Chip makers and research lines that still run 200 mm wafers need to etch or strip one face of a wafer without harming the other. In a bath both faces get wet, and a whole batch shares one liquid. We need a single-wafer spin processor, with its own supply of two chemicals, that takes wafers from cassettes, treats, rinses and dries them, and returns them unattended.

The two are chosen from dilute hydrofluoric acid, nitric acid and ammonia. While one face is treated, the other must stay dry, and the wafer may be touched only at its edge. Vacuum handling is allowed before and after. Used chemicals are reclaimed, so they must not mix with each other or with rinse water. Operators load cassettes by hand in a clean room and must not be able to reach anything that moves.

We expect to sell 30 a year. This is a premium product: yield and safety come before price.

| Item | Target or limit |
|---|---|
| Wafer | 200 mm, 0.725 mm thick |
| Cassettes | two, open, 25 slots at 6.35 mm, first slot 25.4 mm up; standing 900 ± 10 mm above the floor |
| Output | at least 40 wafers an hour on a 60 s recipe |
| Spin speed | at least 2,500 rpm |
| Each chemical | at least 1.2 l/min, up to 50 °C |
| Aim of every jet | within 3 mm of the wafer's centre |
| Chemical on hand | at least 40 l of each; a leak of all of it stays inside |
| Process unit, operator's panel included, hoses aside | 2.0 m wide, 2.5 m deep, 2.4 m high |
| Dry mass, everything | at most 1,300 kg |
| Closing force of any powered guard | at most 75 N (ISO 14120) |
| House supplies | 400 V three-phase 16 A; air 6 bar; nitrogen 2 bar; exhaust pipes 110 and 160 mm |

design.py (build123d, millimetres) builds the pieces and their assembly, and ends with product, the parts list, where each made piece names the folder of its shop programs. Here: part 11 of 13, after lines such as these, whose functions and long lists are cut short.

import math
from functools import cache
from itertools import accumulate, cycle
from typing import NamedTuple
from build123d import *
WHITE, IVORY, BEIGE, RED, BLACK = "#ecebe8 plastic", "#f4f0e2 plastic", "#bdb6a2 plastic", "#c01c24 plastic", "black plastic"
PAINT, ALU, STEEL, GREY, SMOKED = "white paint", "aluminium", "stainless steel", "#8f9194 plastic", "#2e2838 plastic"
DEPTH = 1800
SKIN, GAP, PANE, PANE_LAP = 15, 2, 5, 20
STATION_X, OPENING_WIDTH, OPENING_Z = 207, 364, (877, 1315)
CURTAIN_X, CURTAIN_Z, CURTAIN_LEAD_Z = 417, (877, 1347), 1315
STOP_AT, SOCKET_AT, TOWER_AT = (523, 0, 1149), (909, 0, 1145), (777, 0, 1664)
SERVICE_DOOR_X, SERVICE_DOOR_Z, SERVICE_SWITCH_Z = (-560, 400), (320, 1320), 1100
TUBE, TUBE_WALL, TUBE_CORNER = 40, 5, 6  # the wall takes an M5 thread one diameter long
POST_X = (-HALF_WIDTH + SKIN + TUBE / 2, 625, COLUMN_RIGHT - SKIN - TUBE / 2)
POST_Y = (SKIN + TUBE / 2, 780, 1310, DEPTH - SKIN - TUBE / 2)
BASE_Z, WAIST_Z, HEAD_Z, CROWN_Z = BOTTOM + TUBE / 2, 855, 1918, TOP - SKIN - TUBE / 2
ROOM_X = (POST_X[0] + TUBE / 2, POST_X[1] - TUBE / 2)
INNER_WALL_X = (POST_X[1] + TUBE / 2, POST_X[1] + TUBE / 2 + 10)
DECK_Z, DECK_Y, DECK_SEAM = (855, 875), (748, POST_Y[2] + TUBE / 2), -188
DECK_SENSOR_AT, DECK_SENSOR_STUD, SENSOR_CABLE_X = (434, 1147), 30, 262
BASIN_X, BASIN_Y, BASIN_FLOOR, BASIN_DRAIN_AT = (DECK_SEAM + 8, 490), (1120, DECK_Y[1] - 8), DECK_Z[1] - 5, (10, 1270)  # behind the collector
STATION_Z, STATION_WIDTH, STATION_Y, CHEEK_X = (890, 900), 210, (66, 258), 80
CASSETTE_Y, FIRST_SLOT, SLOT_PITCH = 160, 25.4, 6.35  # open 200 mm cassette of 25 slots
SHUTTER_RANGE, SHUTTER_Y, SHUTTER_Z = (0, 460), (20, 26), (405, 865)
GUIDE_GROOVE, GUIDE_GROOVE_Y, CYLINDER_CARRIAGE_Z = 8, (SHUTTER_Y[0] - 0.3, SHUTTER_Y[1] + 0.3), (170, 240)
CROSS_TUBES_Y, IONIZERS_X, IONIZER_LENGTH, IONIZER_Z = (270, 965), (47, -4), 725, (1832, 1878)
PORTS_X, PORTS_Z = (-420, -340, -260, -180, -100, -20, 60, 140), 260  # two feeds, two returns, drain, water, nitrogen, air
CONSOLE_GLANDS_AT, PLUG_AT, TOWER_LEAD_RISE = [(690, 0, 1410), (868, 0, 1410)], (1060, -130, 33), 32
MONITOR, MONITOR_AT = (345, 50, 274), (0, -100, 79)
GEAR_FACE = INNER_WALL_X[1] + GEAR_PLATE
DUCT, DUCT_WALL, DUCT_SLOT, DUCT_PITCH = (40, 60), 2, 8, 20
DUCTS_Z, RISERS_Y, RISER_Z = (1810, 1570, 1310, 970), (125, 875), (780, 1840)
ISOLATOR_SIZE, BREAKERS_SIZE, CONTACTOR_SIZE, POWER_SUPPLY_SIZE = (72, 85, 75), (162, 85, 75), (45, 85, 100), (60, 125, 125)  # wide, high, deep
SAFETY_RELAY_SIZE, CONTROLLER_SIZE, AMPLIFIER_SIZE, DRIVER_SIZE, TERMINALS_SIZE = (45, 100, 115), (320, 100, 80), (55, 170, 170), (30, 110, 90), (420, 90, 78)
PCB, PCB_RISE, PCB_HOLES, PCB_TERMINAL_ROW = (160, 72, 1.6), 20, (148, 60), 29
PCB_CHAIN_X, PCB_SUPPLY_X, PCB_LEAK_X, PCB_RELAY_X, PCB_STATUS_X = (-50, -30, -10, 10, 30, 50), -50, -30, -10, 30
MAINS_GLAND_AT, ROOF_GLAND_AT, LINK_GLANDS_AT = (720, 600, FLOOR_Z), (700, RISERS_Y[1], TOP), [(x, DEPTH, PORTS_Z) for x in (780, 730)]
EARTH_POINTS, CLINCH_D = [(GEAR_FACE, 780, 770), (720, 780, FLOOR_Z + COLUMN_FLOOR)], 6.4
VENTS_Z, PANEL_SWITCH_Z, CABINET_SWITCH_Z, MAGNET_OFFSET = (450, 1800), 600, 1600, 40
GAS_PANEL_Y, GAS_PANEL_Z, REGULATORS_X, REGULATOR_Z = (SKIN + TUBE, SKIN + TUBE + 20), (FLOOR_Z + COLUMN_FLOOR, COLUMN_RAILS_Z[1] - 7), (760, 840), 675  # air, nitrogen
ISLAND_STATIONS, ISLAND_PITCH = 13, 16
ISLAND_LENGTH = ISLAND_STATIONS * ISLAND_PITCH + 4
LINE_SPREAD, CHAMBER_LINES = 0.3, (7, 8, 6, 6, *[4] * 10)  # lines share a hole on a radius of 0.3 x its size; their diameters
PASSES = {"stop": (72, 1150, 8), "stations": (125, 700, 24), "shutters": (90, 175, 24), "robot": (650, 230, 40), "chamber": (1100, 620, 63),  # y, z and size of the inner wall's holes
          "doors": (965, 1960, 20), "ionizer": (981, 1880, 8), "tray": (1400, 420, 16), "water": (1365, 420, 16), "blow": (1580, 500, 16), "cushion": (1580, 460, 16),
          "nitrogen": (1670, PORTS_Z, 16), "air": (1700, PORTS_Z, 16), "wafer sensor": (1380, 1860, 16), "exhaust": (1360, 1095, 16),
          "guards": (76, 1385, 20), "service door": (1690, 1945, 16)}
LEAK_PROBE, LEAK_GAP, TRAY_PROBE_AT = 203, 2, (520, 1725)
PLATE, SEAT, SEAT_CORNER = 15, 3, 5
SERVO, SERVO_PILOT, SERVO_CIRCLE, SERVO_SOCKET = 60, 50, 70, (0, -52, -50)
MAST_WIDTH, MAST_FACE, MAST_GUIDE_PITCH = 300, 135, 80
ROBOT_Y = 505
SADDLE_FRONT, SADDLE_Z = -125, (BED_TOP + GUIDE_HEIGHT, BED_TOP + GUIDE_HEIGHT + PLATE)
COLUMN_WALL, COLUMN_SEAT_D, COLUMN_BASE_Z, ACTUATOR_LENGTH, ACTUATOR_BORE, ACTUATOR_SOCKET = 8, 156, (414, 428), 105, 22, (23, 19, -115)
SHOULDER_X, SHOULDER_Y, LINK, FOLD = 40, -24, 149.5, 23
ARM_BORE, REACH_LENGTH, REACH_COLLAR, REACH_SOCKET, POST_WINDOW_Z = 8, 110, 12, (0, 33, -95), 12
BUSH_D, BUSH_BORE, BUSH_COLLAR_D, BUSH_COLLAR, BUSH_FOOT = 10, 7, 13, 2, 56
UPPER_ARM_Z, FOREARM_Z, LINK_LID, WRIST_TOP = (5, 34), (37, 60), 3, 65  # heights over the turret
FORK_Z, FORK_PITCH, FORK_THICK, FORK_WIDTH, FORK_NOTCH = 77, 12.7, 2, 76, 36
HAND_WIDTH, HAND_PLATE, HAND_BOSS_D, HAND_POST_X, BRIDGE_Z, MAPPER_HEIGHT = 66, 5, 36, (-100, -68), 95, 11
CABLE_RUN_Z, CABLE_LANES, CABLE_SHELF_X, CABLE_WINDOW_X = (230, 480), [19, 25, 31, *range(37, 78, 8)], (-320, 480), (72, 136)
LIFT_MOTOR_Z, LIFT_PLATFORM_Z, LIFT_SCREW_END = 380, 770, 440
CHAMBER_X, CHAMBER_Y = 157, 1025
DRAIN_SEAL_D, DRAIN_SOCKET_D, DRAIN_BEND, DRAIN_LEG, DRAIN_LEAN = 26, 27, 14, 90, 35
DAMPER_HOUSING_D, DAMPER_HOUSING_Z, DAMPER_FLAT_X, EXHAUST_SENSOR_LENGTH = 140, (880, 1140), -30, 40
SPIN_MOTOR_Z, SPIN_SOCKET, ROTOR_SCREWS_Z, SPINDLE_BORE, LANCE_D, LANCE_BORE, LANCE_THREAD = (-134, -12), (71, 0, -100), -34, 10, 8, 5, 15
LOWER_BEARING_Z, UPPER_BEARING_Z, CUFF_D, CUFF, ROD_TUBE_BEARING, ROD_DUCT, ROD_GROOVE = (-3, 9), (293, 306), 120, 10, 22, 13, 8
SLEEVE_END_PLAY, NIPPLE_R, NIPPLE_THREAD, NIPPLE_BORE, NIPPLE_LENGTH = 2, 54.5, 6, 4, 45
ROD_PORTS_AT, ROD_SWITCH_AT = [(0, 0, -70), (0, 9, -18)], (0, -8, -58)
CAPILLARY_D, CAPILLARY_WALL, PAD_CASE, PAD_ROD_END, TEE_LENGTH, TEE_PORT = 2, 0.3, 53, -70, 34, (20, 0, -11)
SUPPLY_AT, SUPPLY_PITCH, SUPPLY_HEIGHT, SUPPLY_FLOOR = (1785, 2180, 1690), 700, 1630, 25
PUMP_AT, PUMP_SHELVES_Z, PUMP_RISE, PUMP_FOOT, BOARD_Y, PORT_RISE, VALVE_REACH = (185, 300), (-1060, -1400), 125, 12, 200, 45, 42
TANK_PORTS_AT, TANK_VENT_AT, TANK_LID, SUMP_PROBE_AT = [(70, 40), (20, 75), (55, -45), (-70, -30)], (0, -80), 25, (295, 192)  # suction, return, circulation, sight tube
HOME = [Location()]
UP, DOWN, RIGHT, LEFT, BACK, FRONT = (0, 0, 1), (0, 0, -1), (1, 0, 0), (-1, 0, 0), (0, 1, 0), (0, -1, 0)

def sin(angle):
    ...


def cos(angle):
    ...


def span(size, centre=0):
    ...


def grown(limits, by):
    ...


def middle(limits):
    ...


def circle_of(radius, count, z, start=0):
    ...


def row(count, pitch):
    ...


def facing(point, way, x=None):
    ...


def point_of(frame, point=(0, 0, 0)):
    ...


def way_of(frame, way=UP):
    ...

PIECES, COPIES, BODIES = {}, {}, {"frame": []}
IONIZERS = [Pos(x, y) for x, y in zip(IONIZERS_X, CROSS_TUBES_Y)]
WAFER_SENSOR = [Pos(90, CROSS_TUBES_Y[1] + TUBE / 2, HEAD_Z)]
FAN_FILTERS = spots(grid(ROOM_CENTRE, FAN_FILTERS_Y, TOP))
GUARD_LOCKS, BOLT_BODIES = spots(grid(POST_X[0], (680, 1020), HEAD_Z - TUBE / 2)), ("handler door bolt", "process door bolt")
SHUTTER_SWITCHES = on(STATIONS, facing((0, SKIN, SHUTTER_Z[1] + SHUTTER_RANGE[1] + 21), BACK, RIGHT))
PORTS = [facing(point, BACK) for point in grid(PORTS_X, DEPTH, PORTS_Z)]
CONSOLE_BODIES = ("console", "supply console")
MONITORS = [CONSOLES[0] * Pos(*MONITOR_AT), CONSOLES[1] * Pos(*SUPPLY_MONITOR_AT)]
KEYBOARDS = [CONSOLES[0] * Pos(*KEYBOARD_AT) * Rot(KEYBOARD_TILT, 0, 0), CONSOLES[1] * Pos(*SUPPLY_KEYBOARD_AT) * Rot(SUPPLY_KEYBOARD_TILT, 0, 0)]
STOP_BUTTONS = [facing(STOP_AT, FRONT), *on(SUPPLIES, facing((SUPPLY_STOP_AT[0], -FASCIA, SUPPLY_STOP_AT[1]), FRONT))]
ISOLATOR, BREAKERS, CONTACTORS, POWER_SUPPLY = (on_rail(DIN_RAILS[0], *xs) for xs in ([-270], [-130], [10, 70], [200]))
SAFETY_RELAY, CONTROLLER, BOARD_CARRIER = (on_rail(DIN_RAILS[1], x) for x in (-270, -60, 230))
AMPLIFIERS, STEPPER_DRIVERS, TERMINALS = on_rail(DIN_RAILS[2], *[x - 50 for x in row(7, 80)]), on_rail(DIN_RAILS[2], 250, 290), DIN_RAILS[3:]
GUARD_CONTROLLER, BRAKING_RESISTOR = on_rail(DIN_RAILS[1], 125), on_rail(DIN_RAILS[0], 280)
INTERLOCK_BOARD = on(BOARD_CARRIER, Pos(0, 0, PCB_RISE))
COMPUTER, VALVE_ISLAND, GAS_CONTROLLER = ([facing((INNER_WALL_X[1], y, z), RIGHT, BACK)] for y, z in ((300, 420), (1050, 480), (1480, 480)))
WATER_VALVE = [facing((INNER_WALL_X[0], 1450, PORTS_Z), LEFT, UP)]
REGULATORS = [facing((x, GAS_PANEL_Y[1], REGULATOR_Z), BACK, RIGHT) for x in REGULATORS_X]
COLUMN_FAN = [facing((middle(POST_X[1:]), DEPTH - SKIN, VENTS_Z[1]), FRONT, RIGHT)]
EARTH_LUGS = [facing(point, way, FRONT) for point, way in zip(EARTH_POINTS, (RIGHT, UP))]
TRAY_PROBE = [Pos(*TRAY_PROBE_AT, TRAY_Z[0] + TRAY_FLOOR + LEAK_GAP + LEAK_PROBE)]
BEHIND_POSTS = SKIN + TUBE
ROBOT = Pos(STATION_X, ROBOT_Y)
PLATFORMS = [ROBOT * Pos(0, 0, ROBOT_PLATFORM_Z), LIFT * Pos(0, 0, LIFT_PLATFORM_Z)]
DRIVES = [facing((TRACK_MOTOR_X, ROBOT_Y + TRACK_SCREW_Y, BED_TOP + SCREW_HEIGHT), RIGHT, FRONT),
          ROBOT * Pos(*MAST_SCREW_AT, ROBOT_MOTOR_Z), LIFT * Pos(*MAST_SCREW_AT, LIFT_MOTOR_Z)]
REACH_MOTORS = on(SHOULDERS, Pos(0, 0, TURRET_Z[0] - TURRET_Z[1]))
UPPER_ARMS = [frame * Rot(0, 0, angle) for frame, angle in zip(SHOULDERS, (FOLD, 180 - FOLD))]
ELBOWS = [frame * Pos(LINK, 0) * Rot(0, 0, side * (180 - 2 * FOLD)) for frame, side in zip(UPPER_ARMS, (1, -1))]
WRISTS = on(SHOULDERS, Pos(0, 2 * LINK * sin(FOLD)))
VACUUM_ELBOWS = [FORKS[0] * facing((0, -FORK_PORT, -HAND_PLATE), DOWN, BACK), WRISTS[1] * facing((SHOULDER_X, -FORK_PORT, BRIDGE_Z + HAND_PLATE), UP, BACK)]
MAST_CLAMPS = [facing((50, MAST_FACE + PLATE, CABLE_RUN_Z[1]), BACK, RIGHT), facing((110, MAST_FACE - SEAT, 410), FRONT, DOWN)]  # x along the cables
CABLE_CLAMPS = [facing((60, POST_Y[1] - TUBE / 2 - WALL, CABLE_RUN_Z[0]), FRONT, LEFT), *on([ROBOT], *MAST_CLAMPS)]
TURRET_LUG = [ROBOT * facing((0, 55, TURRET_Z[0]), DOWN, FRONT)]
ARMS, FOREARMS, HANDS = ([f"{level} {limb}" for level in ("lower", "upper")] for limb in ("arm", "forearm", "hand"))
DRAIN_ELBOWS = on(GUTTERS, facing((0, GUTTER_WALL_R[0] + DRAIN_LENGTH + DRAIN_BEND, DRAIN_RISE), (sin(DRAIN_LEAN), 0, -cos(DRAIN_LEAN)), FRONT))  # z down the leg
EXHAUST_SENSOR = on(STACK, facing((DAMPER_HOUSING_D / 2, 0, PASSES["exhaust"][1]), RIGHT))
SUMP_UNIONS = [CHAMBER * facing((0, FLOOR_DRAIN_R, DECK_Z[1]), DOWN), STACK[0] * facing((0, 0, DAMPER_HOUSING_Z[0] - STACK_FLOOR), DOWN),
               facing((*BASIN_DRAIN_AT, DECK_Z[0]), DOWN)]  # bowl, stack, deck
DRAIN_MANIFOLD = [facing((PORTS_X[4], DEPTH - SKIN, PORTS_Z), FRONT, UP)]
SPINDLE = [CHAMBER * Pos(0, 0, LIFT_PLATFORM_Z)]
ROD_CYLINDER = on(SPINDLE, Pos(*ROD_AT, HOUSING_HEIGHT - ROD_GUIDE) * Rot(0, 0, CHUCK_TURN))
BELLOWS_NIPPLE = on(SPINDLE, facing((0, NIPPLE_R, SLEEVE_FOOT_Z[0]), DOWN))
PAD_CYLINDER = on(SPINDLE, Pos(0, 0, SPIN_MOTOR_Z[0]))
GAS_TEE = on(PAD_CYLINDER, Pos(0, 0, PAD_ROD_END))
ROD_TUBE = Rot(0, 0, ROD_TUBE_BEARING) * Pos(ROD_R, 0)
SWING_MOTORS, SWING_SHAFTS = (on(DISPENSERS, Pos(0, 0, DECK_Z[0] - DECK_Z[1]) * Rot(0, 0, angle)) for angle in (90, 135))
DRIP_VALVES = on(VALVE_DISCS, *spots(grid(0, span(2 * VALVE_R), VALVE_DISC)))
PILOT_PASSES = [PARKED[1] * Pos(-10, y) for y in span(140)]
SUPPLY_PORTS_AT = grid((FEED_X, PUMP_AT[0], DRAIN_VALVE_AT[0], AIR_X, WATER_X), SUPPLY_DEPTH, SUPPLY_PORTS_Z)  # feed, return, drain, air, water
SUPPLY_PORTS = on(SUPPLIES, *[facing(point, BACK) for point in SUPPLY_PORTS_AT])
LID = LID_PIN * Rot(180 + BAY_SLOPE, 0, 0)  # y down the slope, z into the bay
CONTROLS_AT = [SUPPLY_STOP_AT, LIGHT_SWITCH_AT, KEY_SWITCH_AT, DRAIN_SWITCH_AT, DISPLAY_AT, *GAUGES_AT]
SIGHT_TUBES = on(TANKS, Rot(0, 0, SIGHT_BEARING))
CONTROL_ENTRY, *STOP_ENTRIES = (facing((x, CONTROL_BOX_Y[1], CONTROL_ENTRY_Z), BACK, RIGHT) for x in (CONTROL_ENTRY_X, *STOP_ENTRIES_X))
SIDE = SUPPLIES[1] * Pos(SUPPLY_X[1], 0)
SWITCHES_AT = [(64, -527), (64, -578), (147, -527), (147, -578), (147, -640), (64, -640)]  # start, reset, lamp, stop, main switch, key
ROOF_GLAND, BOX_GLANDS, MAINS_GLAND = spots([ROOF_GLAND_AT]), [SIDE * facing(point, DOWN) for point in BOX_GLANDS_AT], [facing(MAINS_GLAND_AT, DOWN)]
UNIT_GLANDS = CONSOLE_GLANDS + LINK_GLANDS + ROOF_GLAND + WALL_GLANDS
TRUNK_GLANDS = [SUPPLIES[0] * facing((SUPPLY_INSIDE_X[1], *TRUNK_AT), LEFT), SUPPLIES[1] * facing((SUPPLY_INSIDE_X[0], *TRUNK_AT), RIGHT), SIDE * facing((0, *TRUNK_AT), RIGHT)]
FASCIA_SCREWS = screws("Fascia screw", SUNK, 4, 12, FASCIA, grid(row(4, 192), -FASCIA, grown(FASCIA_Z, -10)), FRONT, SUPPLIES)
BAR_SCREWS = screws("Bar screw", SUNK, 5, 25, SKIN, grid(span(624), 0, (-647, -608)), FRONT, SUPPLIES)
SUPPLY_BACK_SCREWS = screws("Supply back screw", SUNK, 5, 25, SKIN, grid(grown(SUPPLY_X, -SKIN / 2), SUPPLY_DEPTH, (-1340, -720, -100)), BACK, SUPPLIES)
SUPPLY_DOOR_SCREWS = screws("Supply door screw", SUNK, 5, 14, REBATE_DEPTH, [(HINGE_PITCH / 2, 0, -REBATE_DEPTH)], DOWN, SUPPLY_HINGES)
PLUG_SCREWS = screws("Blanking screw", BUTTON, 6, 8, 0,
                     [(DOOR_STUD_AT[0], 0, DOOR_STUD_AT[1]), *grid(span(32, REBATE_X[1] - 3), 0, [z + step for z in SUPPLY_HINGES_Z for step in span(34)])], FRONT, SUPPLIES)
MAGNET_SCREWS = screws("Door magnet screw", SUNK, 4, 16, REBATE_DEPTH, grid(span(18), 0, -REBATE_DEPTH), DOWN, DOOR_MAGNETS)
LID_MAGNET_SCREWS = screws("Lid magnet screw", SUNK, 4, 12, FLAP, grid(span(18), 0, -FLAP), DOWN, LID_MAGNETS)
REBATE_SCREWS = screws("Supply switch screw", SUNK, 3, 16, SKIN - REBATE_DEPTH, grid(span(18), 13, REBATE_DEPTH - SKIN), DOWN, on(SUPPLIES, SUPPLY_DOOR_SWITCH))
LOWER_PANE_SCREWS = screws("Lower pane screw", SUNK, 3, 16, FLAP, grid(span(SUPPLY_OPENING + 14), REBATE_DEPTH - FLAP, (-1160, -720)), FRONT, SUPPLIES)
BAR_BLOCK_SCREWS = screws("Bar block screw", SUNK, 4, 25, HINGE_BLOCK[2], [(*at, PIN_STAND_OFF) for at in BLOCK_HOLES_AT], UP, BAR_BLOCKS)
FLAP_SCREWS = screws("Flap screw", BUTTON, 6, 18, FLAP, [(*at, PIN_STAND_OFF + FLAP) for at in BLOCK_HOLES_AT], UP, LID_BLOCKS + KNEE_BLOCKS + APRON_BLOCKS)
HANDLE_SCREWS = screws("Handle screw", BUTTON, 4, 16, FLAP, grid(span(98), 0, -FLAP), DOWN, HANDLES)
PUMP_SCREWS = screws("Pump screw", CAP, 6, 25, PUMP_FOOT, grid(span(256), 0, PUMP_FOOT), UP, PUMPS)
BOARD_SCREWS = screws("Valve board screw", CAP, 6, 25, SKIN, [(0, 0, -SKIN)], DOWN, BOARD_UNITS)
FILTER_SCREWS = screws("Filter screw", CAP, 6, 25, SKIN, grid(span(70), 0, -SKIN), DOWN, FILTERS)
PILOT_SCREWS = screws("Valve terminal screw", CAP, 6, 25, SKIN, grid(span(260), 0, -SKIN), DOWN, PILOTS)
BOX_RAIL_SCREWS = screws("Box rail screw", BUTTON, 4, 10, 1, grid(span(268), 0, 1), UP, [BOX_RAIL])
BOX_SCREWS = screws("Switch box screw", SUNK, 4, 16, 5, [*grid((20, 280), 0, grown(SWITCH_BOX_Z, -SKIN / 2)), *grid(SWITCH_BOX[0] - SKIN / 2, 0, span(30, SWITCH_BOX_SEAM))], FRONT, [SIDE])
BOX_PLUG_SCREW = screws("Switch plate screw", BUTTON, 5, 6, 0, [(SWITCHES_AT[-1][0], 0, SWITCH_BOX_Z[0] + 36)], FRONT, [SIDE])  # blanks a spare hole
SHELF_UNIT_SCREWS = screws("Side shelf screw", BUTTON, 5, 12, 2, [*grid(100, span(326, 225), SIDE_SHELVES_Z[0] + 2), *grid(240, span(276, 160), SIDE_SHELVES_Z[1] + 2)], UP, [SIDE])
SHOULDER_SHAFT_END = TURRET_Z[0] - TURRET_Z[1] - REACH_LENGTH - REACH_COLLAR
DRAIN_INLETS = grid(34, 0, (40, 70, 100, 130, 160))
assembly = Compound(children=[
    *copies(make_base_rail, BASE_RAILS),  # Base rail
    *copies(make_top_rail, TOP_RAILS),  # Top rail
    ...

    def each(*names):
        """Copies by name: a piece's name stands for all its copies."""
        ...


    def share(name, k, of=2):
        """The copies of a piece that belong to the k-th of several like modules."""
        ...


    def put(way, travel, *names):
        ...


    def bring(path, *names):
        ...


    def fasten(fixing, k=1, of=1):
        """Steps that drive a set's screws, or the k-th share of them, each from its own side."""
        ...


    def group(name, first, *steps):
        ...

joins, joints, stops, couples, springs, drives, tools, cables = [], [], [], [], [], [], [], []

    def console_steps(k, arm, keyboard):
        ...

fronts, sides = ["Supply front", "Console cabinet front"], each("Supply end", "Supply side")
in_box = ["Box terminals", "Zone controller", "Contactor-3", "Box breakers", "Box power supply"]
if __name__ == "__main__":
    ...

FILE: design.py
    def supply_group(k):
        def own(*names):
            return [copy for name in names for copy in share(name, k)]

        def batch(name, first, count):
            return COPIES[name][first + (k - 1) * count:first + k * count]

        trunk = bring([(-90, 0, 0), (0, -400, 0)], "Trunk gland-1") if k == 1 else bring([(90, 0, 0), (0, -400, 0)], "Trunk gland-2", "Trunk gland-3")
        outfit = [] if k == 1 else [
            put(RIGHT, 40, "Switch box top", "Switch box floor", "Side shelf"), put(RIGHT, 400, "Gusset-5", "Gusset-6"), put(RIGHT, 400, "Switch box back"), put(RIGHT, 100, "Switch box side")]
        return group(
            f"supply cabinet {k}", fronts[k - 1], put(BACK, 40, *own("Supply floor")), put(BACK, 610, *sides[2 * k - 2:2 * k]),
            put(BACK, 610, *own("Cross bar")), *fasten(BAR_SCREWS, k, 2),
            group(f"tank {k}", f"Tank shell-{k}", put(DOWN, 30, *own("Tank bottom")), put(FRONT, 30, *own("Sensor strip")), put(RIGHT, 200, *own("Level sensor")),
                  put(way_of(SIGHT_TUBES[0], RIGHT), 60, *own("Sight tube")), put(UP, 70, *own("Tank lid")),
                  put(UP, 40, *own("Tank vent"), *batch("Port union", len(PORTS + SUPPLY_PORTS), len(TANK_PORTS_AT)))),
            put(BACK, 610, *own("Control box")), put(BACK, 30, *batch("Trunk gland", len(TRUNK_GLANDS), 1), *batch("Cable gland", len(UNIT_GLANDS), len(STOP_ENTRIES))),
            put(BACK, 610, *own("Supply top")), put(UP, 30, *own("Exhaust stub")),
            put(BACK, 450, *own("Valve board", "Pump shelf")), put(BACK, 350, *share("Gusset", k, 3)), put(DOWN, 40, *batch("Sump union", len(SUMP_UNIONS), 1)),
            put(FRONT, 40, *own("Bay floor")), put(FRONT, 300, *own("Bay divider", "Lance quiver")), put(FRONT, 300, *own("Left bay side", "Right bay side")),
            put(FRONT, 200, *own("Lance rack", "Bay front")), *outfit,
            trunk, bring([(0, 30, 0), (0, 0, -80), (0, -400, 0)], f"Guard switch-{2 * k - 1}"), *fasten(REBATE_SCREWS, k, 2),
            put(RIGHT, 30, f"Guard switch-{2 * k}"), put(UP, 220, f"Leak sensor-{k + 1}"),
            put(BACK, 520, f"@tank {k}"), put(DOWN, 40, *own("Supply foot", "Anchor foot")), put(BACK, 420, *own("Pump")), *fasten(PUMP_SCREWS, k, 2),
            bring([(0, -10, 0), (0, 0, -260), (0, -500, 0)], *own("Valve terminal")), *fasten(PILOT_SCREWS, k, 2),
            bring([(0, -20, 0), (0, 0, 130), (0, -500, 0)], *own("Filter housing")), *fasten(FILTER_SCREWS, k, 2),
            put(BACK, 420, *own("Heater")), bring([(0, -140, 0), (-150, 0, 0), (0, -400, 0)], *own("Heater screw")),
            put(FRONT, 500, *own("Line gauge", "Gauge tee", "Cabinet lamp", "Spray gun")), bring([(0, -10, 0), (0, 0, 15), (0, -500, 0)], *own("Flow controller")),
            put(FRONT, 500, *own("Hand valve", "Hand valve lever")), bring([(0, -10, 0), (0, 0, 10), (0, -500, 0)], *own("Media valve")), *fasten(BOARD_SCREWS, k, 2),
            bring([(0, -40, 0), (0, 0, 1400)], *own("Lower pane")), *fasten(LOWER_PANE_SCREWS, k, 2), put(FRONT, 220, *COPIES["Dispense head"][4 * k - 4:4 * k]),
            group(f"fascia {k}", f"Fascia-{k}", put(FRONT, 20, f"Stop legend-{k + 1}"),
                  put(FRONT, 60, f"Stop button-{k + 1}", f"Key switch-{k}", *own("Light switch", "Drain switch")), put(FRONT, 60, *own("Exhaust switch", "Exhaust display")),
                  *[put(FRONT, 60, *gauge) for gauge in zip(own("Gauge case"), own("Gauge dial"))], put(BACK, 60, *batch("Control nut", 2, len(CONTROLS_AT)))),
            put(FRONT, 350, f"@fascia {k}"), *fasten(FASCIA_SCREWS, k, 2),
            group(f"supply door {k}", f"Supply door-{k}", put(BACK, 30, *own("Drip strip"), f"Door magnet-{k}"), *fasten(MAGNET_SCREWS, k, 2),
                  *[put(FRONT, 30, *hinge) for hinge in zip(own("Supply hinge base"), own("Supply hinge leaf"))], *fasten(SUPPLY_DOOR_SCREWS, k, 2)),
            put(FRONT, 320, f"@supply door {k}"), bring([(0, 30, 0), (0, 0, 150), (0, 700, 0)], *own("Supply hinge screw")), *fasten(PLUG_SCREWS, k, 2),
            put(BACK, 40, *own("Sump wall")), put(BACK, 40, *own("Supply back")), *fasten(SUPPLY_BACK_SCREWS, k, 2),
            put(BACK, 60, *batch("Port union", len(PORTS), len(SUPPLY_PORTS_AT))),
            put(FRONT, 300, *own("Bar block")), *fasten(BAR_BLOCK_SCREWS, k, 2),
            group(f"bay lid {k}", f"Bay lid-{k}", put(way_of(LID, DOWN), 40, *share("Flap block", k, 4)), *fasten(FLAP_SCREWS, k, 6),
                  put(way_of(LID), 40, *own("Knee block"), f"Door magnet-{k + 2}"), *fasten(FLAP_SCREWS, k + 2, 6), *fasten(LID_MAGNET_SCREWS, k, 2),
                  group(f"bay flap {k}", f"Bay flap-{k}", put(BACK, 30, *share("Flap block", k + 2, 4)), *fasten(FLAP_SCREWS, k + 4, 6), put(FRONT, 30, *own("Handle")), *fasten(HANDLE_SCREWS, k, 2)),
                  put(DOWN, 100, f"@bay flap {k}"), put(LEFT, 200, f"Lid pin-{2 * k + 3}"), put(RIGHT, 200, f"Lid pin-{2 * k + 4}")),
            put(FRONT, 320, f"@bay lid {k}"), put(LEFT, 240, f"Lid pin-{2 * k - 1}"), put(RIGHT, 600, f"Lid pin-{2 * k}"))

    supply_order = [
        supply_group(1), put(UP, 2200, "@supply cabinet 1"), supply_group(2), put(RIGHT, 100, "@supply cabinet 2"),
        put(RIGHT, 400, "Supply computer", "Transformer"), *fasten(SHELF_UNIT_SCREWS), put(DOWN, 40, *COPIES["Cable gland"][-len(BOX_GLANDS):], "Service plug"),
        group("box gear", "Box rail", *[put(RIGHT, 300, unit) for unit in in_box]), put(FRONT, 260, "@box gear"), *fasten(BOX_RAIL_SCREWS),
        group("switch plate", "Switch plate",
              *[put(FRONT, 60, *unit) for unit in zip(each("Push button", "Main switch"), ("Green lens-1", "White lens-1", "Green lens-2", "Red lens-1", "Main switch knob-1"))],
              put(FRONT, 60, "Key switch-3"), put(BACK, 60, *COPIES["Control nut"][-len(SWITCHES_AT):])),
        put(FRONT, 60, "@switch plate"), *fasten(BOX_SCREWS), *fasten(BOX_PLUG_SCREW), *console_steps(2, "Supply console arm", ["Supply keyboard", "Supply trackball"]),
        put(DOWN, 30, "Clamping lever-1"), put(RIGHT, 30, "Clamping lever-2")]

    # ======== Cables, tubes and hoses ========
    def via(frame, *stations, body="frame"):
        """Stations (point, way) of a line, given in a frame."""
        return [[body, point_of(frame, point), way_of(frame, Vector(way).normalized())] for point, way in stations]

    def coil(frame, radius, pitch, turns, body="frame"):
        """A coiled length along a frame's z."""
        return via(frame, *[((radius * cos(a), radius * sin(a), pitch * a / 360), (-sin(a), cos(a), pitch / (2 * math.pi * radius))) for a in range(0, 360 * turns + 1, 120)], body=body)

    def line(d, finish, *lengths):
        return {"d": d, "finish": finish, "through": [station for length in lengths for station in length]}

    def leaving(frame, height, body="frame"):
        return via(frame, ((0, 0, height), UP), body=body)

    def entering(frame, height, body="frame"):
        return via(frame, ((0, 0, height), DOWN), body=body)

    def monitor_socket(k, x, way):
        return via(MONITORS[k], ((x, -13, 35 - MONITOR[2] / 2), way), body=CONSOLE_BODIES[k])

    def bent(d, corners, frame=HOME[0], body="frame"):
        """Stations of a line that runs straight from corner to corner, in bends of three diameters' radius."""
        points = [Vector(*corner) for corner in corners]
        legs = [b - a for a, b in zip(points, points[1:])]
        room = [leg.length * (0.49 if 0 < k < len(legs) - 1 else 0.98) for k, leg in enumerate(legs)]
        stations = [(points[0], legs[0])]
        for k, (before, after) in enumerate(zip(legs, legs[1:])):
            if (setback := min(3 * d * math.tan(math.radians(before.get_angle(after) / 2)), *room[k:k + 2])) > 0.5:
                stations += [(points[k + 1] - before.normalized() * setback, before), (points[k + 1] + after.normalized() * setback, after)]
        return via(frame, *stations, (points[-1], legs[-1]), body=body)

    def course(start, *moves):
        """Corners from a start: each move is a point, or those of x, y and z that change."""
        corners = [tuple(start)]
        for move in moves:
            corner = tuple(move.get(axis, v) for axis, v in zip("xyz", corners[-1])) if isinstance(move, dict) else tuple(move)
            corners += [corner] if math.dist(corner, corners[-1]) > 0.01 else []
        return corners

    def laid(d, finish, start, *moves, frame=HOME[0]):
        return line(d, finish, bent(d, course(start, *moves), frame))

    def to(**coordinates):
        return coordinates

    def pole(unit, size, x, side):
        """A terminal on top of (1) or under (-1) a unit on the mounting plate: its y and z, and the z of the duct that it faces."""
        _, y, z = point_of(unit, (x, side * size[1] / 2, 0))
        return y, z, min(DUCTS_Z, key=lambda level: abs(level - z))

    lanes = cycle([(GEAR_FACE + depth, shift) for shift in (0, -5, 5) for depth in range(14, 48, 6)])

    def lane(*poles):
        """The next wire's x, and its place across the ducts; wires of the interlock board lie level with its terminals."""
        x, shift = next(lanes)
        return GEAR_FACE + PCB_RISE + PCB[2] + 3 if any(end in card for end in poles) else x, shift

    def wire(d, finish, a, b):
        """From terminal to terminal through the ducts, by the nearer riser."""
        x, shift = lane(a, b)
        riser = [to(y=min(RISERS_Y, key=lambda y: abs(2 * y - a[0] - b[0])) + shift), to(z=b[2] + shift)] if a[2] != b[2] else []
        return laid(d, finish, (x, *a[:2]), to(z=a[2] + shift), *riser, to(y=b[0]), to(z=b[1]))

    def field(d, finish, a, riser, *moves):
        """From a terminal into the front (0) or rear (1) riser, and on from there to what it serves."""
        x, shift = lane(a)
        return laid(d, finish, (x, *a[:2]), to(z=a[2] + shift), to(y=RISERS_Y[riser]), *moves)

    def poles_of(units, size):
        return lambda x, side, k=0: pole(units[k], size, x, side)

    def wall_pass(name, rise=0):
        y, z, _ = PASSES[name]
        return [to(z=z + rise), to(y=y)]

    def through_wall(name, k, of=len(CHAMBER_LINES)):
        """Moves to the k-th of several places in a hole of the inner wall, and through it."""
        y, z, d = PASSES[name]
        aside, rise, _ = circle_of(LINE_SPREAD * d, of, 0)[k]
        return [to(z=z + rise), to(y=y + aside), to(x=INNER_WALL_X[0] - 40)]

    def under_terminals(x, depth):
        return point_of(TERMINALS[0], (x, -TERMINALS_SIZE[1] / 2, depth))

    def island_port(k, side=-1, depth=24):
        return point_of(VALVE_ISLAND[0], (row(ISLAND_STATIONS, ISLAND_PITCH)[k], side * 45, depth))

    floor, rubber, pfa, air = HOME[0], "black rubber", "#ece6da plastic", "#3d8fd6 plastic"
    low_volts, bus, earth, safety, orange, linking = "#24408e plastic", "#2f9e55 plastic", "#9ac41e plastic", "#e6c419 plastic", "#f08a30 plastic", "#c9c9c0 plastic"
    phases = ("#6b4226 plastic", BLACK, GREY, "#5aa7e0 plastic")
    isolator, breaker, contactor, source = (poles_of(*unit) for unit in ((ISOLATOR, ISOLATOR_SIZE), (BREAKERS, BREAKERS_SIZE), (CONTACTORS, CONTACTOR_SIZE), (POWER_SUPPLY, POWER_SUPPLY_SIZE)))
    relay, controller, terminal = poles_of(SAFETY_RELAY, SAFETY_RELAY_SIZE), poles_of(CONTROLLER, CONTROLLER_SIZE), poles_of(TERMINALS, TERMINALS_SIZE)
    amplifier, driver = poles_of(AMPLIFIERS, AMPLIFIER_SIZE), poles_of(STEPPER_DRIVERS, DRIVER_SIZE)
    guard, resistor = poles_of(GUARD_CONTROLLER, SAFETY_RELAY_SIZE), poles_of(BRAKING_RESISTOR, POWER_SUPPLY_SIZE)
    card = [pole(INTERLOCK_BOARD[0], (PCB[0], 2 * PCB_TERMINAL_ROW), x, side)
            for side, xs in ((-1, (PCB_SUPPLY_X, PCB_LEAK_X, PCB_RELAY_X, PCB_STATUS_X)), (1, PCB_CHAIN_X)) for x in xs]
    card_supply, card_leak, card_relay, card_status, card_stop, card_panel, card_cabinet, *card_doors, card_link = card
    computer_top = point_of(COMPUTER[0], (0, 165, 0))[2]

    # Mains, 400 V three-phase 16 A: plug, yellow cord 5 x 2.5, gland, isolator, breakers; its earth core to the terminals, and from there to mounting plate, frame and robot turret.
    # Breaker 1, 3 x 230 V 10 A, through both safety contactors, looped from one to the next: seven servo amplifiers, each with one orange cable for motor, earth, encoder and brake
    #   (track, robot lift, robot turn, two reaches, chuck lift, spin).
    # Breaker 2, 3 x 230 V 10 A: the thick grey link cable to the supply cabinets.
    # Breakers 3 to 5, 230 V 10 A: computer and monitor (1.2 A), two fan filters (1.3 A), 24 V supply (1.2 A).
    # 24 V 10 A from that supply: controller, safety relay, interlock board, column fan; through the contactors' fourth poles the two
    #   stepper drivers (rinse and media arms), both lift brakes and the valve island (shutters, locking rod, wafer pad, water and suck-back valves, vacuum of forks and pad).
    # Controller: green fieldbus to amplifiers, drivers, valve island, nitrogen flow controller and computer; grey leads to signal tower, ionizers,
    #   wafer sensor, mapping sensor, cassette switches and the reed switches of shutters and locking rod. Until the rod is proved down, the chuck only creeps, at its rated torque.
    #   A chemical valve opens only while the chuck takes its 150 l/min of nitrogen; at rest it keeps 30.
    # Stop circuit, 24 V in two channels, to the interlock board: leak sensors and exhaust switch, stop button, lower panel, electrical door, both glazed
    #   doors and, through the thin grey link cable, the supply cabinets. The service door's switch is in series with the electrical door's.
    #   The board feeds the safety relay: the chemical valves shut and all drives brake at once, the chuck into its resistor within 2.8 s, and after 3 s the
    #   contactors drop. The forks keep their vacuum and the chuck its nitrogen.
    # Guard controller, 24 V in two channels: unless both shutters' coded switches are made, it holds all amplifiers and drivers in safe torque off and cuts the
    #   chemical valves' section of the valve island. It lets a shutter fall, or draws the glazed doors' bolts, only when the chuck stands. A broken light curtain
    #   sends a rising shutter down again.
    nodes = [(amplifier, k) for k in range(len(AMPLIFIERS))] + [(driver, k) for k in range(len(STEPPER_DRIVERS))]
    cables += [
        line(14, "#e0a010 rubber", via(floor, (PLUG_AT, LEFT), ((928, 5, 7), (-1, 2, 0)), ((800, 330, 7), (-1, 3, 0))),
             bent(14, course((750, 500, 7), (*MAINS_GLAND_AT[:2], 7), to(z=560), to(x=GEAR_FACE + 70, z=755), to(y=RISERS_Y[0] + 35),
                             to(z=1775), to(x=GEAR_FACE + 30, y=isolator(0, 1)[0]), to(z=isolator(0, 1)[1])))),
        wire(3.4, earth, isolator(30, 1), terminal(100, 1)),
        *[wire(3.4, colour, isolator(x, -1), breaker(x - 40, -1)) for x, colour in zip(row(4, DUCT_PITCH), phases)],
        laid(3.4, earth, under_terminals(180, 14), to(z=EARTH_POINTS[0][2]), point_of(EARTH_LUGS[0], (45, 0, 3)), point_of(EARTH_LUGS[0], (18, 0, 3))),
        laid(3.4, earth, under_terminals(200, 14), to(z=300), point_of(EARTH_LUGS[1], (60, 0, 60)), point_of(EARTH_LUGS[1], (60, 0, 3)), point_of(EARTH_LUGS[1], (18, 0, 3))),
        wire(5, BLACK, breaker(70, 1), contactor(-10, 1)), wire(5, BLACK, contactor(-10, -1), contactor(-10, -1, 1)), wire(5, BLACK, contactor(-10, 1, 1), amplifier(-10, -1)),
        *[wire(5, BLACK, amplifier(-10, -1, k), amplifier(-10, -1, k + 1)) for k in range(len(AMPLIFIERS) - 1)],
        wire(5, BLACK, breaker(-50, 1), terminal(160, 1)), *[wire(5, BLACK, breaker(-10, 1), terminal(x, 1)) for x in (-180, -140)], wire(5, BLACK, breaker(30, 1), source(0, 1)),
        wire(4, low_volts, source(0, -1), terminal(-40, 1)), wire(4, low_volts, source(-20, -1), controller(120, 1)),
        wire(4, low_volts, terminal(-40, 1), relay(-10, -1)), wire(4, low_volts, terminal(-40, 1), card_supply),
        wire(4, low_volts, source(20, -1), contactor(10, 1)), wire(4, low_volts, contactor(10, -1), contactor(10, -1, 1)), wire(4, low_volts, contactor(10, 1, 1), terminal(140, 1)),
        wire(4, low_volts, contactor(10, 1, 1), driver(-10, -1, 1)), wire(4, low_volts, driver(-10, -1, 1), driver(-10, -1)),
        *[wire(4, safety, relay(x, 1), contactor(10, -1, k)) for k, x in enumerate(span(DUCT_PITCH))],
        wire(4, safety, card_relay, relay(10, -1)), wire(5, GREY, card_status, controller(140, -1)), wire(3, bus, controller(-140, -1), amplifier(-10, 1)),
        wire(4, low_volts, terminal(-40, 1), guard(-5, -1)), wire(4, safety, relay(10, 1), guard(-5, 1)), wire(5, BLACK, amplifier(10, 1, 6), resistor(0, -1)),
        wire(3, safety, guard(-5, -1), amplifier(-10, 1)), wire(3, GREY, guard(15, -1), amplifier(-10, 1, 6)), *[wire(3, safety, a(10, 1, m), b(-10, 1, n)) for (a, m), (b, n) in zip(nodes, nodes[1:])],
        *[wire(3, bus, a(10, 1, m), b(-10, 1, n)) for (a, m), (b, n) in zip(nodes, nodes[1:])]]

    # Computer, console, tower, fans and links
    video, monitor_mains = CONSOLE_GLANDS_AT
    fan_leads = [point_of(unit, (350, y, 70)) for unit, y in zip(FAN_FILTERS, (200, -40))]
    cables += [
        laid(7, rubber, under_terminals(-140, 30), to(z=computer_top)), field(4, bus, controller(-120, -1), 0, to(z=745), to(x=730), to(z=computer_top)),
        line(7, orange, bent(7, course((800, 112, computer_top), to(z=video[2]), to(y=75), to(x=video[0]), to(y=-20))),
             via(floor, ((686, -48, 1360), DOWN), ((700, -95, 1287), (1, -2, 0))), monitor_socket(0, -58, UP)),
        line(7, rubber, bent(7, course(under_terminals(-180, 44), to(z=760), to(x=monitor_mains[0]), to(y=100), to(z=monitor_mains[2]), to(y=-20))),
             via(floor, ((878, -52, 1365), (0, -0.1, -1)), ((790, -72, 1270), (-1, -0.2, 0))), monitor_socket(0, -46, (-0.2, -0.2, 1))),
        line(4, WHITE, via(KEYBOARDS[0], ((60, 0, 6), BACK), body="console"), coil(facing((822, -105, 1235), (4, 4, -7)), 8, 6, 15), via(floor, ((SOCKET_AT[0], -1.5, SOCKET_AT[2]), BACK))),
        laid(4, GREY, (SOCKET_AT[0], 13, SOCKET_AT[2]), to(y=85), to(x=812), to(y=130), to(z=computer_top)),
        field(5, GREY, controller(-140, 1), 0, to(z=1865), to(x=TOWER_AT[0]), to(y=70), to(z=TOWER_AT[2] + TOWER_LEAD_RISE), to(y=0)),
        field(6, rubber, breaker(10, 1), 1, to(z=1900), to(x=ROOF_GLAND_AT[0], z=1990), to(z=fan_leads[1][2]), to(y=fan_leads[1][1] + 30), to(x=fan_leads[1][0])),
        laid(6, rubber, fan_leads[1], to(x=400), to(y=fan_leads[0][1]), fan_leads[0]),
        field(4, low_volts, source(20, -1), 1, to(z=1860), to(x=GEAR_FACE + 2, y=940), to(y=1690), to(z=VENTS_Z[1]), to(x=middle(POST_X[1:])), point_of(COLUMN_FAN[0], (0, 0, 51))),
        field(4, bus, controller(100, -1), 1, to(z=570), to(x=GEAR_FACE + 20, y=930), to(y=island_port(0)[1]), to(z=island_port(0, 1)[2])),
        laid(4, low_volts, under_terminals(140, 20), to(z=585), to(y=island_port(1)[1]), to(z=island_port(1, 1)[2])),
        laid(5, bus, point_of(VALVE_ISLAND[0], (ISLAND_LENGTH / 2, 30, 24)), to(y=1200), to(z=560), to(y=1440), point_of(GAS_CONTROLLER[0], (0, 80, 70)), point_of(GAS_CONTROLLER[0], (0, 38, 70))),
        laid(4, low_volts, under_terminals(-40, 44), to(z=720), to(x=GEAR_FACE + 90), to(z=600), to(y=point_of(GAS_CONTROLLER[0], (20, 0, 0))[1]), to(z=point_of(GAS_CONTROLLER[0], (0, 38, 0))[2])),
        field(5, linking, card_link, 1, to(z=735), to(x=GEAR_FACE + 2, y=960), to(y=1740), to(x=LINK_GLANDS_AT[1][0]), to(z=PORTS_Z), to(y=DEPTH + 20)),
        laid(8, linking, under_terminals(160, 30), to(z=715), to(y=900), to(x=GEAR_FACE + 3, y=980), to(y=1740), to(x=LINK_GLANDS_AT[0][0]), to(z=PORTS_Z), to(y=DEPTH + 20))]
    for link_cable, box_gland, aside in zip(cables[-2:], BOX_GLANDS[2:], (25, 0)):
        link_cable["through"] += [*via(floor, *[((x, y + aside, 4), RIGHT) for x, y in ((1100, 1950), (1800, 1855), (2090, 1925), (2380, 1875))]),
                                  *via(SIDE, ((150 - aside, aside - 220, 4 - SUPPLY_AT[2]), (2, 1, 0)), ((280 - aside, -60, -1400), UP), ((270 - aside, -40, -1100), UP)),
                                  *entering(box_gland, 20), *entering(box_gland, -20)]
    signal_link, power_link = cables[-2:]

    # Switches and sensors in the clean room
    over_tube, wafer_lead = HEAD_Z + TUBE / 2 + 3, point_of(WAFER_SENSOR[0], (20, 45, -85))
    cables += [
        field(4, safety, card_stop, 0, *wall_pass("stop"), to(x=STOP_AT[0]), point_of(STOP_BUTTONS[0], (0, 0, -45))),
        field(4, safety, card_panel, 0, *wall_pass("stations", -9), to(x=ROOM_X[1] - 12), to(y=POST_Y[0]), to(z=PANEL_SWITCH_Z + 44)),
        field(4, safety, card_cabinet, 0, to(z=1880), to(x=POST_X[2]), to(y=BEHIND_POSTS + 12), to(z=CABINET_SWITCH_Z + 44)),
        *[field(4, GREY, end, 1, *wall_pass("doors", 5 * k), to(x=ROOM_X[1] - 20), to(x=500, z=over_tube + 5 * k + 4), to(x=ROOM_X[0] + 10),
                to(y=switch.position.Y), to(z=switch.position.Z - 12), point_of(switch, (13, 0, -12))) for k, (end, switch) in enumerate(zip(card_doors, GUARD_LOCKS))],
        *[wire(3, safety, guard(15, 1), end) for end in card_doors],  # the solenoids' cores
        field(4, safety, card_cabinet, 1, to(z=1945), to(x=GEAR_FACE + 50, y=920), to(y=PASSES["service door"][0]), *wall_pass("service door"), to(x=ROOM_X[0] + 12),
              to(y=POST_Y[3], z=1900), to(z=SERVICE_SWITCH_Z + 44)),
        *[field(4, safety, guard(-5, 1), 0, *wall_pass("guards", 4.5 * k - 2), to(x=x + 60), to(y=SKIN + 7), to(z=z), to(x=x + 18)) for k, (x, _, z) in enumerate(map(point_of, SHUTTER_SWITCHES[::-1]))],
        *[field(4, safety, guard(15, 1), 0, *wall_pass("guards", rise), to(x=x), to(z=CURTAIN_LEAD_Z), to(y=0)) for x, rise in zip(span(4 * STATION_X), (7, -6.5))],
        field(4, safety, guard(15, -1), 1, to(z=555), to(x=GEAR_FACE + 20, y=930), to(y=island_port(0)[1] + 6), to(z=island_port(0, 1)[2])),
        field(8, BEIGE, controller(80, 1), 1, to(z=1930), to(x=GEAR_FACE + 70, y=920), to(y=PASSES["wafer sensor"][0]), *wall_pass("wafer sensor"), to(x=SENSOR_CABLE_X),
              to(y=DECK_Y[1] - 20), (150, wafer_lead[1], 1875), to(x=wafer_lead[0]), wafer_lead),
        field(4, safety, card_leak, 1, to(z=700), to(x=GEAR_FACE + 12, y=960), to(y=PASSES["tray"][0]), to(z=PASSES["tray"][1]),
              to(x=TRAY_PROBE_AT[0]), to(y=TRAY_PROBE_AT[1]), point_of(TRAY_PROBE[0], (0, 0, 20))),
        line(6, WHITE, via(IONIZERS[1], ((-IONIZER_LENGTH / 2 - 5, 16, 1862), LEFT), ((-470, 10, 1892), LEFT), ((-535, -60, 1880), FRONT)),
             via(IONIZERS[0], ((-590, 90, 1885), FRONT), ((-IONIZER_LENGTH / 2 - 5, 16, 1862), RIGHT))),
        field(4, GREY, controller(100, 1), 1, *wall_pass("ionizer"), to(x=ROOM_X[1]))]

    cables[-1]["through"] += [*coil(IONIZERS[1] * facing((585, 16, 1884), LEFT), 7, 12, 16), *via(IONIZERS[1], ((IONIZER_LENGTH / 2 + 5, 16, 1870), LEFT))]
    for k, x in enumerate(span(2 * STATION_X)):
        caps = grown((CYLINDER_CARRIAGE_Z[0], CYLINDER_CARRIAGE_Z[1] + SHUTTER_RANGE[1]), 15)
        cables += [field(4, rubber, controller(-100 + 20 * k, -1), 0, *wall_pass("stations", 4.5 * (k + 1)), to(x=x - 55), to(z=850), to(x=x, y=CASSETTE_Y), to(z=STATION_Z[1] - 30)),
                   field(4, GREY, controller(-60 + 20 * k, -1), 0, *wall_pass("stations", -4.5 * k), to(x=x), to(y=64)),
                   laid(4, air, island_port(k, depth=17), *wall_pass("shutters", 5 * k - 7.5), to(x=x + 120), to(x=x + 50, z=caps[0]), to(x=x), to(y=64)),
                   laid(4, air, island_port(k, depth=28), *wall_pass("shutters", 5 * k + 2.5), to(x=x + 30), to(z=caps[1]), to(x=x), to(y=64))]

    # Air and nitrogen, in 8 mm tube: rear port, regulator, valve island or flow controller. Nitrogen is set to 2 bar, and air from 6 down to 4.5 bar,
    #   at which a shutter, less its weight, closes with under 75 N.
    for name, port, regulator, inlet in (("air", PORTS[7], REGULATORS[0], point_of(VALVE_ISLAND[0], (-ISLAND_LENGTH / 2, 25, 24))), ("nitrogen", PORTS[6], REGULATORS[1], point_of(GAS_CONTROLLER[0], (-60, 20, 20)))):
        outgoing, incoming = (point_of(regulator, (x, 0, 60)) for x in span(24))
        finish = air if name == "air" else pfa
        cables += [laid(8, finish, point_of(port, (0, 0, -35)), to(y=PASSES[name][0]), to(x=incoming[0]), to(z=REGULATOR_Z), incoming),
                   laid(8, finish, outgoing, to(y=inlet[1] - 45), to(z=inlet[2]), to(x=inlet[0]), inlet)]
    water_out, water_in = (point_of(WATER_VALVE[0], (0, y, PORT_RISE)) for y in span(2 * VALVE_REACH))
    water_pilot = point_of(WATER_VALVE[0], (0, 0, 100))
    cables += [laid(6.35, pfa, point_of(PORTS[5], (0, 0, -35)), to(y=1640), to(x=water_in[0]), water_in),
               laid(4, air, island_port(9), *wall_pass("water"), to(x=water_pilot[0] - 20), to(z=water_pilot[2]), to(y=water_pilot[1]), water_pilot)]

    # Robot: nine lines lie side by side as a self-supporting flat cable, which rolls behind the track. Inside the cover seven hang in a loop to the carriage,
    #   six rise through the turn actuator, the turret's earth wire among them, and the forks' vacuum tubes and the mapping sensor's lead go on through shoulder, elbow and wrist.
    def along_shelf(k):
        return [*through_wall("robot", k, len(CABLE_LANES)), (480, ROBOT_Y + MAST_FACE + PLATE + CABLE_LANES[k], CABLE_RUN_Z[0]), to(x=-180)]

    def onto_saddle(k, d):
        behind, ahead, radius = MAST_FACE + PLATE + CABLE_LANES[k], MAST_FACE - SEAT - CABLE_LANES[k], (CABLE_RUN_Z[1] - CABLE_RUN_Z[0]) / 2
        start, clamp = point_of(MAST_CLAMPS[0], (-10, 0, CABLE_LANES[k])), MAST_CLAMPS[1].position
        return [*via(ROBOT * Pos(-180 - STATION_X, behind), ((-radius, 0, middle(CABLE_RUN_Z)), UP), ((-radius * cos(60), 0, middle(CABLE_RUN_Z) + radius * sin(60)), (sin(60), 0, cos(60)))),
                *bent(d, course(start, to(x=CABLE_WINDOW_X[1] + CABLE_LANES[k] - CABLE_LANES[-1]), to(y=ahead), to(z=CABLE_RUN_Z[1] - 30), to(x=clamp.X, z=clamp.Z + 16), to(z=clamp.Z - 12)), ROBOT, "saddle")]

    def onto_carriage(k, d, point):
        clamp = Vector(point_of(MAST_CLAMPS[1], (0, 0, CABLE_LANES[k]))[:2])
        low, onward_way = (clamp + Vector(point[:2])) / 2 + Vector(0, 0, -ACTUATOR_LENGTH - 62), (Vector(point[:2]) - clamp).normalized()
        leaning = clamp + onward_way * 12 + Vector(0, 0, MAST_CLAMPS[1].position.Z - 50)
        return [*onto_saddle(k, d), *via(ROBOT, (leaning, onward_way + Vector(0, 0, -2)), body="saddle"), *via(PLATFORMS[0], (low, onward_way), (point, UP), body="robot carriage")]

    def up_column(k, d):
        x, y, _ = circle_of(6.5, 6, -60)[k]
        return [*onto_carriage(k, d, (x, y, -ACTUATOR_LENGTH)), *via(PLATFORMS[0], ((x, y, 50), UP), body="robot carriage")]

    def along_arm(n, d, aside):
        return [*bent(d, course((0, aside, SHOULDER_SHAFT_END - 10), to(z=29), to(x=45), to(x=75, z=10.7), to(x=LINK + 1), to(z=20)), UPPER_ARMS[n], ARMS[n]),
                *bent(d, course((0, aside, 44), to(z=57.5), to(x=40), to(x=80, z=50), to(x=110, z=38.8), to(x=LINK + 1), to(z=46)), ELBOWS[n], FOREARMS[n])]

    def onward(cable, *lengths):
        return line(cable["d"], cable["finish"], cable["through"], *lengths)

    def servo_lead(k, d, *moves):
        return field(d, orange, amplifier(10, -1, k), 1, *moves)

    def into(frame, point, way):
        """The last two corners of a line that plugs in at a point."""
        return [point_of(frame, Vector(point) - Vector(way) * 40), point_of(frame, point)]

    post_x, barb = middle(HAND_POST_X), (8, 0, 3.5)
    cables += [
        servo_lead(0, 7, *along_shelf(8), to(x=-500), to(y=600, z=282), *into(DRIVES[0], SERVO_SOCKET, BACK)),
        onward(servo_lead(1, 7, *along_shelf(7)), onto_saddle(7, 7),
               bent(7, course(point_of(CABLE_CLAMPS[2], (40, 0, CABLE_LANES[7])), to(z=SADDLE_Z[1] + 4), to(y=ROBOT_Y - 70), to(x=DRIVES[1].position.X),
                              *into(DRIVES[1], SERVO_SOCKET, BACK)), body="saddle")),
        onward(servo_lead(2, 6, *along_shelf(6)), onto_carriage(6, 6, ACTUATOR_SOCKET)),
        *[onward(servo_lead(3 + n, 5, *along_shelf(5 - n)), up_column(5 - n, 5), via(motor, ((0, 60, REACH_SOCKET[2] - 30), UP), (REACH_SOCKET, FRONT), body="column"))
          for n, motor in enumerate(REACH_MOTORS)],
        onward(field(3.4, earth, terminal(200, 1), 1, *along_shelf(0)), up_column(0, 3.4), via(TURRET_LUG[0], ((55, 0, 45), DOWN), ((18, 0, 3), LEFT), body="column")),
        onward(field(2.5, rubber, controller(120, -1), 1, *along_shelf(1)), up_column(1, 2.5), along_arm(0, 2.5, -1.5),
               via(WRISTS[0], ((0, 1.8, BUSH_FOOT), UP), ((0, 1.8, WRIST_TOP), UP), ((2, 1, FORK_Z), UP), body=HANDS[0])),
        onward(laid(3, pfa, island_port(10), *along_shelf(2)), up_column(2, 3), along_arm(0, 3, 1.4),
               bent(3, course((0, -1, 60), to(z=68.5), to(y=-40), to(x=-SHOULDER_X, y=-85), to(y=-100)), WRISTS[0], HANDS[0]), via(VACUUM_ELBOWS[0], (barb, LEFT), body=HANDS[0])),
        onward(laid(3, pfa, island_port(11), *along_shelf(3)), up_column(3, 3), along_arm(1, 3, 0),
               bent(3, course((1, 0, 60), to(z=68.4), to(x=post_x - 0.5), to(z=BRIDGE_Z + 1.7), to(x=SHOULDER_X + 1), to(z=BRIDGE_Z + 7)), WRISTS[1], HANDS[1]),
               via(VACUUM_ELBOWS[1], ((95, 0, 14), LEFT), (barb, LEFT), body=HANDS[1]))]

    # Chamber: the lines to the spindle hang in a loop under the deck, deep enough for the lift's stroke.
    def to_spindle(k, x):
        y = CHAMBER_Y + 10 * k
        return [*via(floor, ((560, y + 30, 480), DOWN), ((440, y + 15, 320), LEFT)), *via(floor, ((x, y, 600), UP), body="chuck carriage")]

    def pilot_tube(k, *moves):
        return laid(4, air, island_port(k, 1), *through_wall("chamber", k + 2), *moves)

    def up_the_spindle(k, end):
        """The k-th of the locking rod's three lines: through the platform's groove and up inside the sleeve."""
        duct = bent(4, course((90, row(3, 4.2)[k], -100), to(z=2 - ROD_GROOVE), to(x=-0.8), to(z=50)), SPINDLE[0] * ROD_TUBE, **lifted)
        return [*to_spindle(4 + k, 310), *duct, *via(ROD_CYLINDER[0], ((*end[:2], ROD_PORTS_AT[0][2] - 15), UP), (end, UP), **lifted)]

    lifted = {"body": "chuck carriage"}
    cables += [
        servo_lead(5, 7, *through_wall("chamber", 0), to(x=520, y=980, z=LIFT_MOTOR_Z + SERVO_SOCKET[2]), to(x=DRIVES[2].position.X), point_of(DRIVES[2], SERVO_SOCKET)),
        onward(servo_lead(6, 8, *through_wall("chamber", 1)), to_spindle(0, 300), via(SPINDLE[0], (SPIN_SOCKET, LEFT), **lifted)),
        *[field(6, rubber, driver(10, -1, k), 1, *through_wall("chamber", 2 + k), (480, 1135 + 10 * k, 805), *into(motor, SERVO_SOCKET, BACK)) for k, motor in enumerate(SWING_MOTORS)],
        onward(field(4, GREY, controller(60, -1), 1, *through_wall("chamber", 12)), up_the_spindle(0, ROD_SWITCH_AT)),
        *[onward(laid(4, air, island_port(2, 1, depth), *through_wall("chamber", place)), up_the_spindle(k, port)) for k, depth, place, port in zip((1, 2), (17, 28), (4, 11), ROD_PORTS_AT)],
        onward(laid(4, air, island_port(12, 1), *through_wall("chamber", 13)), to_spindle(8, 310)[:1], via(floor, ((360, CHAMBER_Y + 50, 240), LEFT)), leaving(GAS_TEE[0], -TEE_LENGTH, "wafer pad")),
        *[onward(laid(4, air, island_port(3, 1, depth), *through_wall("chamber", place)), to_spindle(k + 1, 310 - 10 * k)[:2], via(PAD_CYLINDER[0], ((110, 10 * k + 10, z - 80), UP), ((20, 0, z), LEFT), **lifted))
          for k, (depth, place, z) in enumerate(((17, 5, -8), (28, 10, -42)))],
        onward(laid(8, pfa, point_of(GAS_CONTROLLER[0], (60, -20, 20)), to(y=PASSES["cushion"][0]), to(x=560), to(x=330, y=1220)),
               via(floor, ((290, 1140, 380), (-1, -3, 0))), via(GAS_TEE[0], ((90, 25, -45), (-1, -1, 1)), (TEE_PORT, LEFT), body="wafer pad"))]
    for k, valve in enumerate(DRIP_VALVES):
        side, (x, y, z) = (-1, 1)[k % 2], point_of(PILOT_PASSES[k % 2], (2.1 - 4.2 * (k // 2), 0, 60))
        cables += [onward({**pilot_tube(4 + k, (x + 60, y - 40, 660), to(x=x, y=y, z=690), to(z=z)), "finish": pfa}, via(valve, ((-5 * (k // 2), 36 * side, 0), UP), ((0, 11 * side, 26), (0, -side, 0)), body="media arm"))]

    # The exhaust switch (-100 Pa) and the deck's leak sensor lie in series with the tray's, on the interlock board's leak relay.
    exhaust_lead = point_of(EXHAUST_SENSOR[0], (0, 0, EXHAUST_SENSOR_LENGTH))
    cables += [field(4, safety, card_leak, 1, to(z=690), to(x=GEAR_FACE + 18, y=960), to(y=PASSES["exhaust"][0]), *wall_pass("exhaust"), to(x=exhaust_lead[0] + 30), to(y=exhaust_lead[1]), exhaust_lead),
               field(4, safety, card_leak, 1, *wall_pass("chamber"), to(x=DECK_SENSOR_AT[0]), to(y=DECK_SENSOR_AT[1]), to(z=BASIN_FLOOR - DECK_SENSOR_STUD))]

    # Drains, PFA tube 12.7, falling all the way: the two lower gutters return to the cabinets; the rinse gutter, the deck's basin, the collector's floor and the stack go to the drain port.
    outfalls = [[(x, 1680, PORTS_Z + 80), to(z=PORTS_Z), to(y=DEPTH - 35)] for x in PORTS_X[2:4]] + [into(DRAIN_MANIFOLD[0], inlet, (-2, 0, 0)) for inlet in DRAIN_INLETS]
    cables += [laid(12.7, pfa, point_of(elbow, (0, 0, DRAIN_LEG)), point_of(elbow, (0, 0, DRAIN_LEG + 30 + 40 * k)), to(z=780), to(y=1530 + 40 * k, z=660), to(z=520 + 40 * k), *outfalls[k])
               for k, elbow in enumerate(DRAIN_ELBOWS)]
    cables += [laid(12.7, pfa, point_of(union, (0, 0, 30)), to(z=z), *outfall) for union, z, outfall in zip(SUMP_UNIONS[2:] + SUMP_UNIONS[:2], (480, 520, 700), outfalls[-2:2:-1])]
    cables += [line(8, pfa, via(BELLOWS_NIPPLE[0], *[((0, 0, NIPPLE_LENGTH + run), UP) for run in (0, 20)], **lifted),
                    bent(8, course((60, 1260, 440), (0, 1380, 400), *outfalls[-1])))]  # what passes the wiper, from the bellows' foot
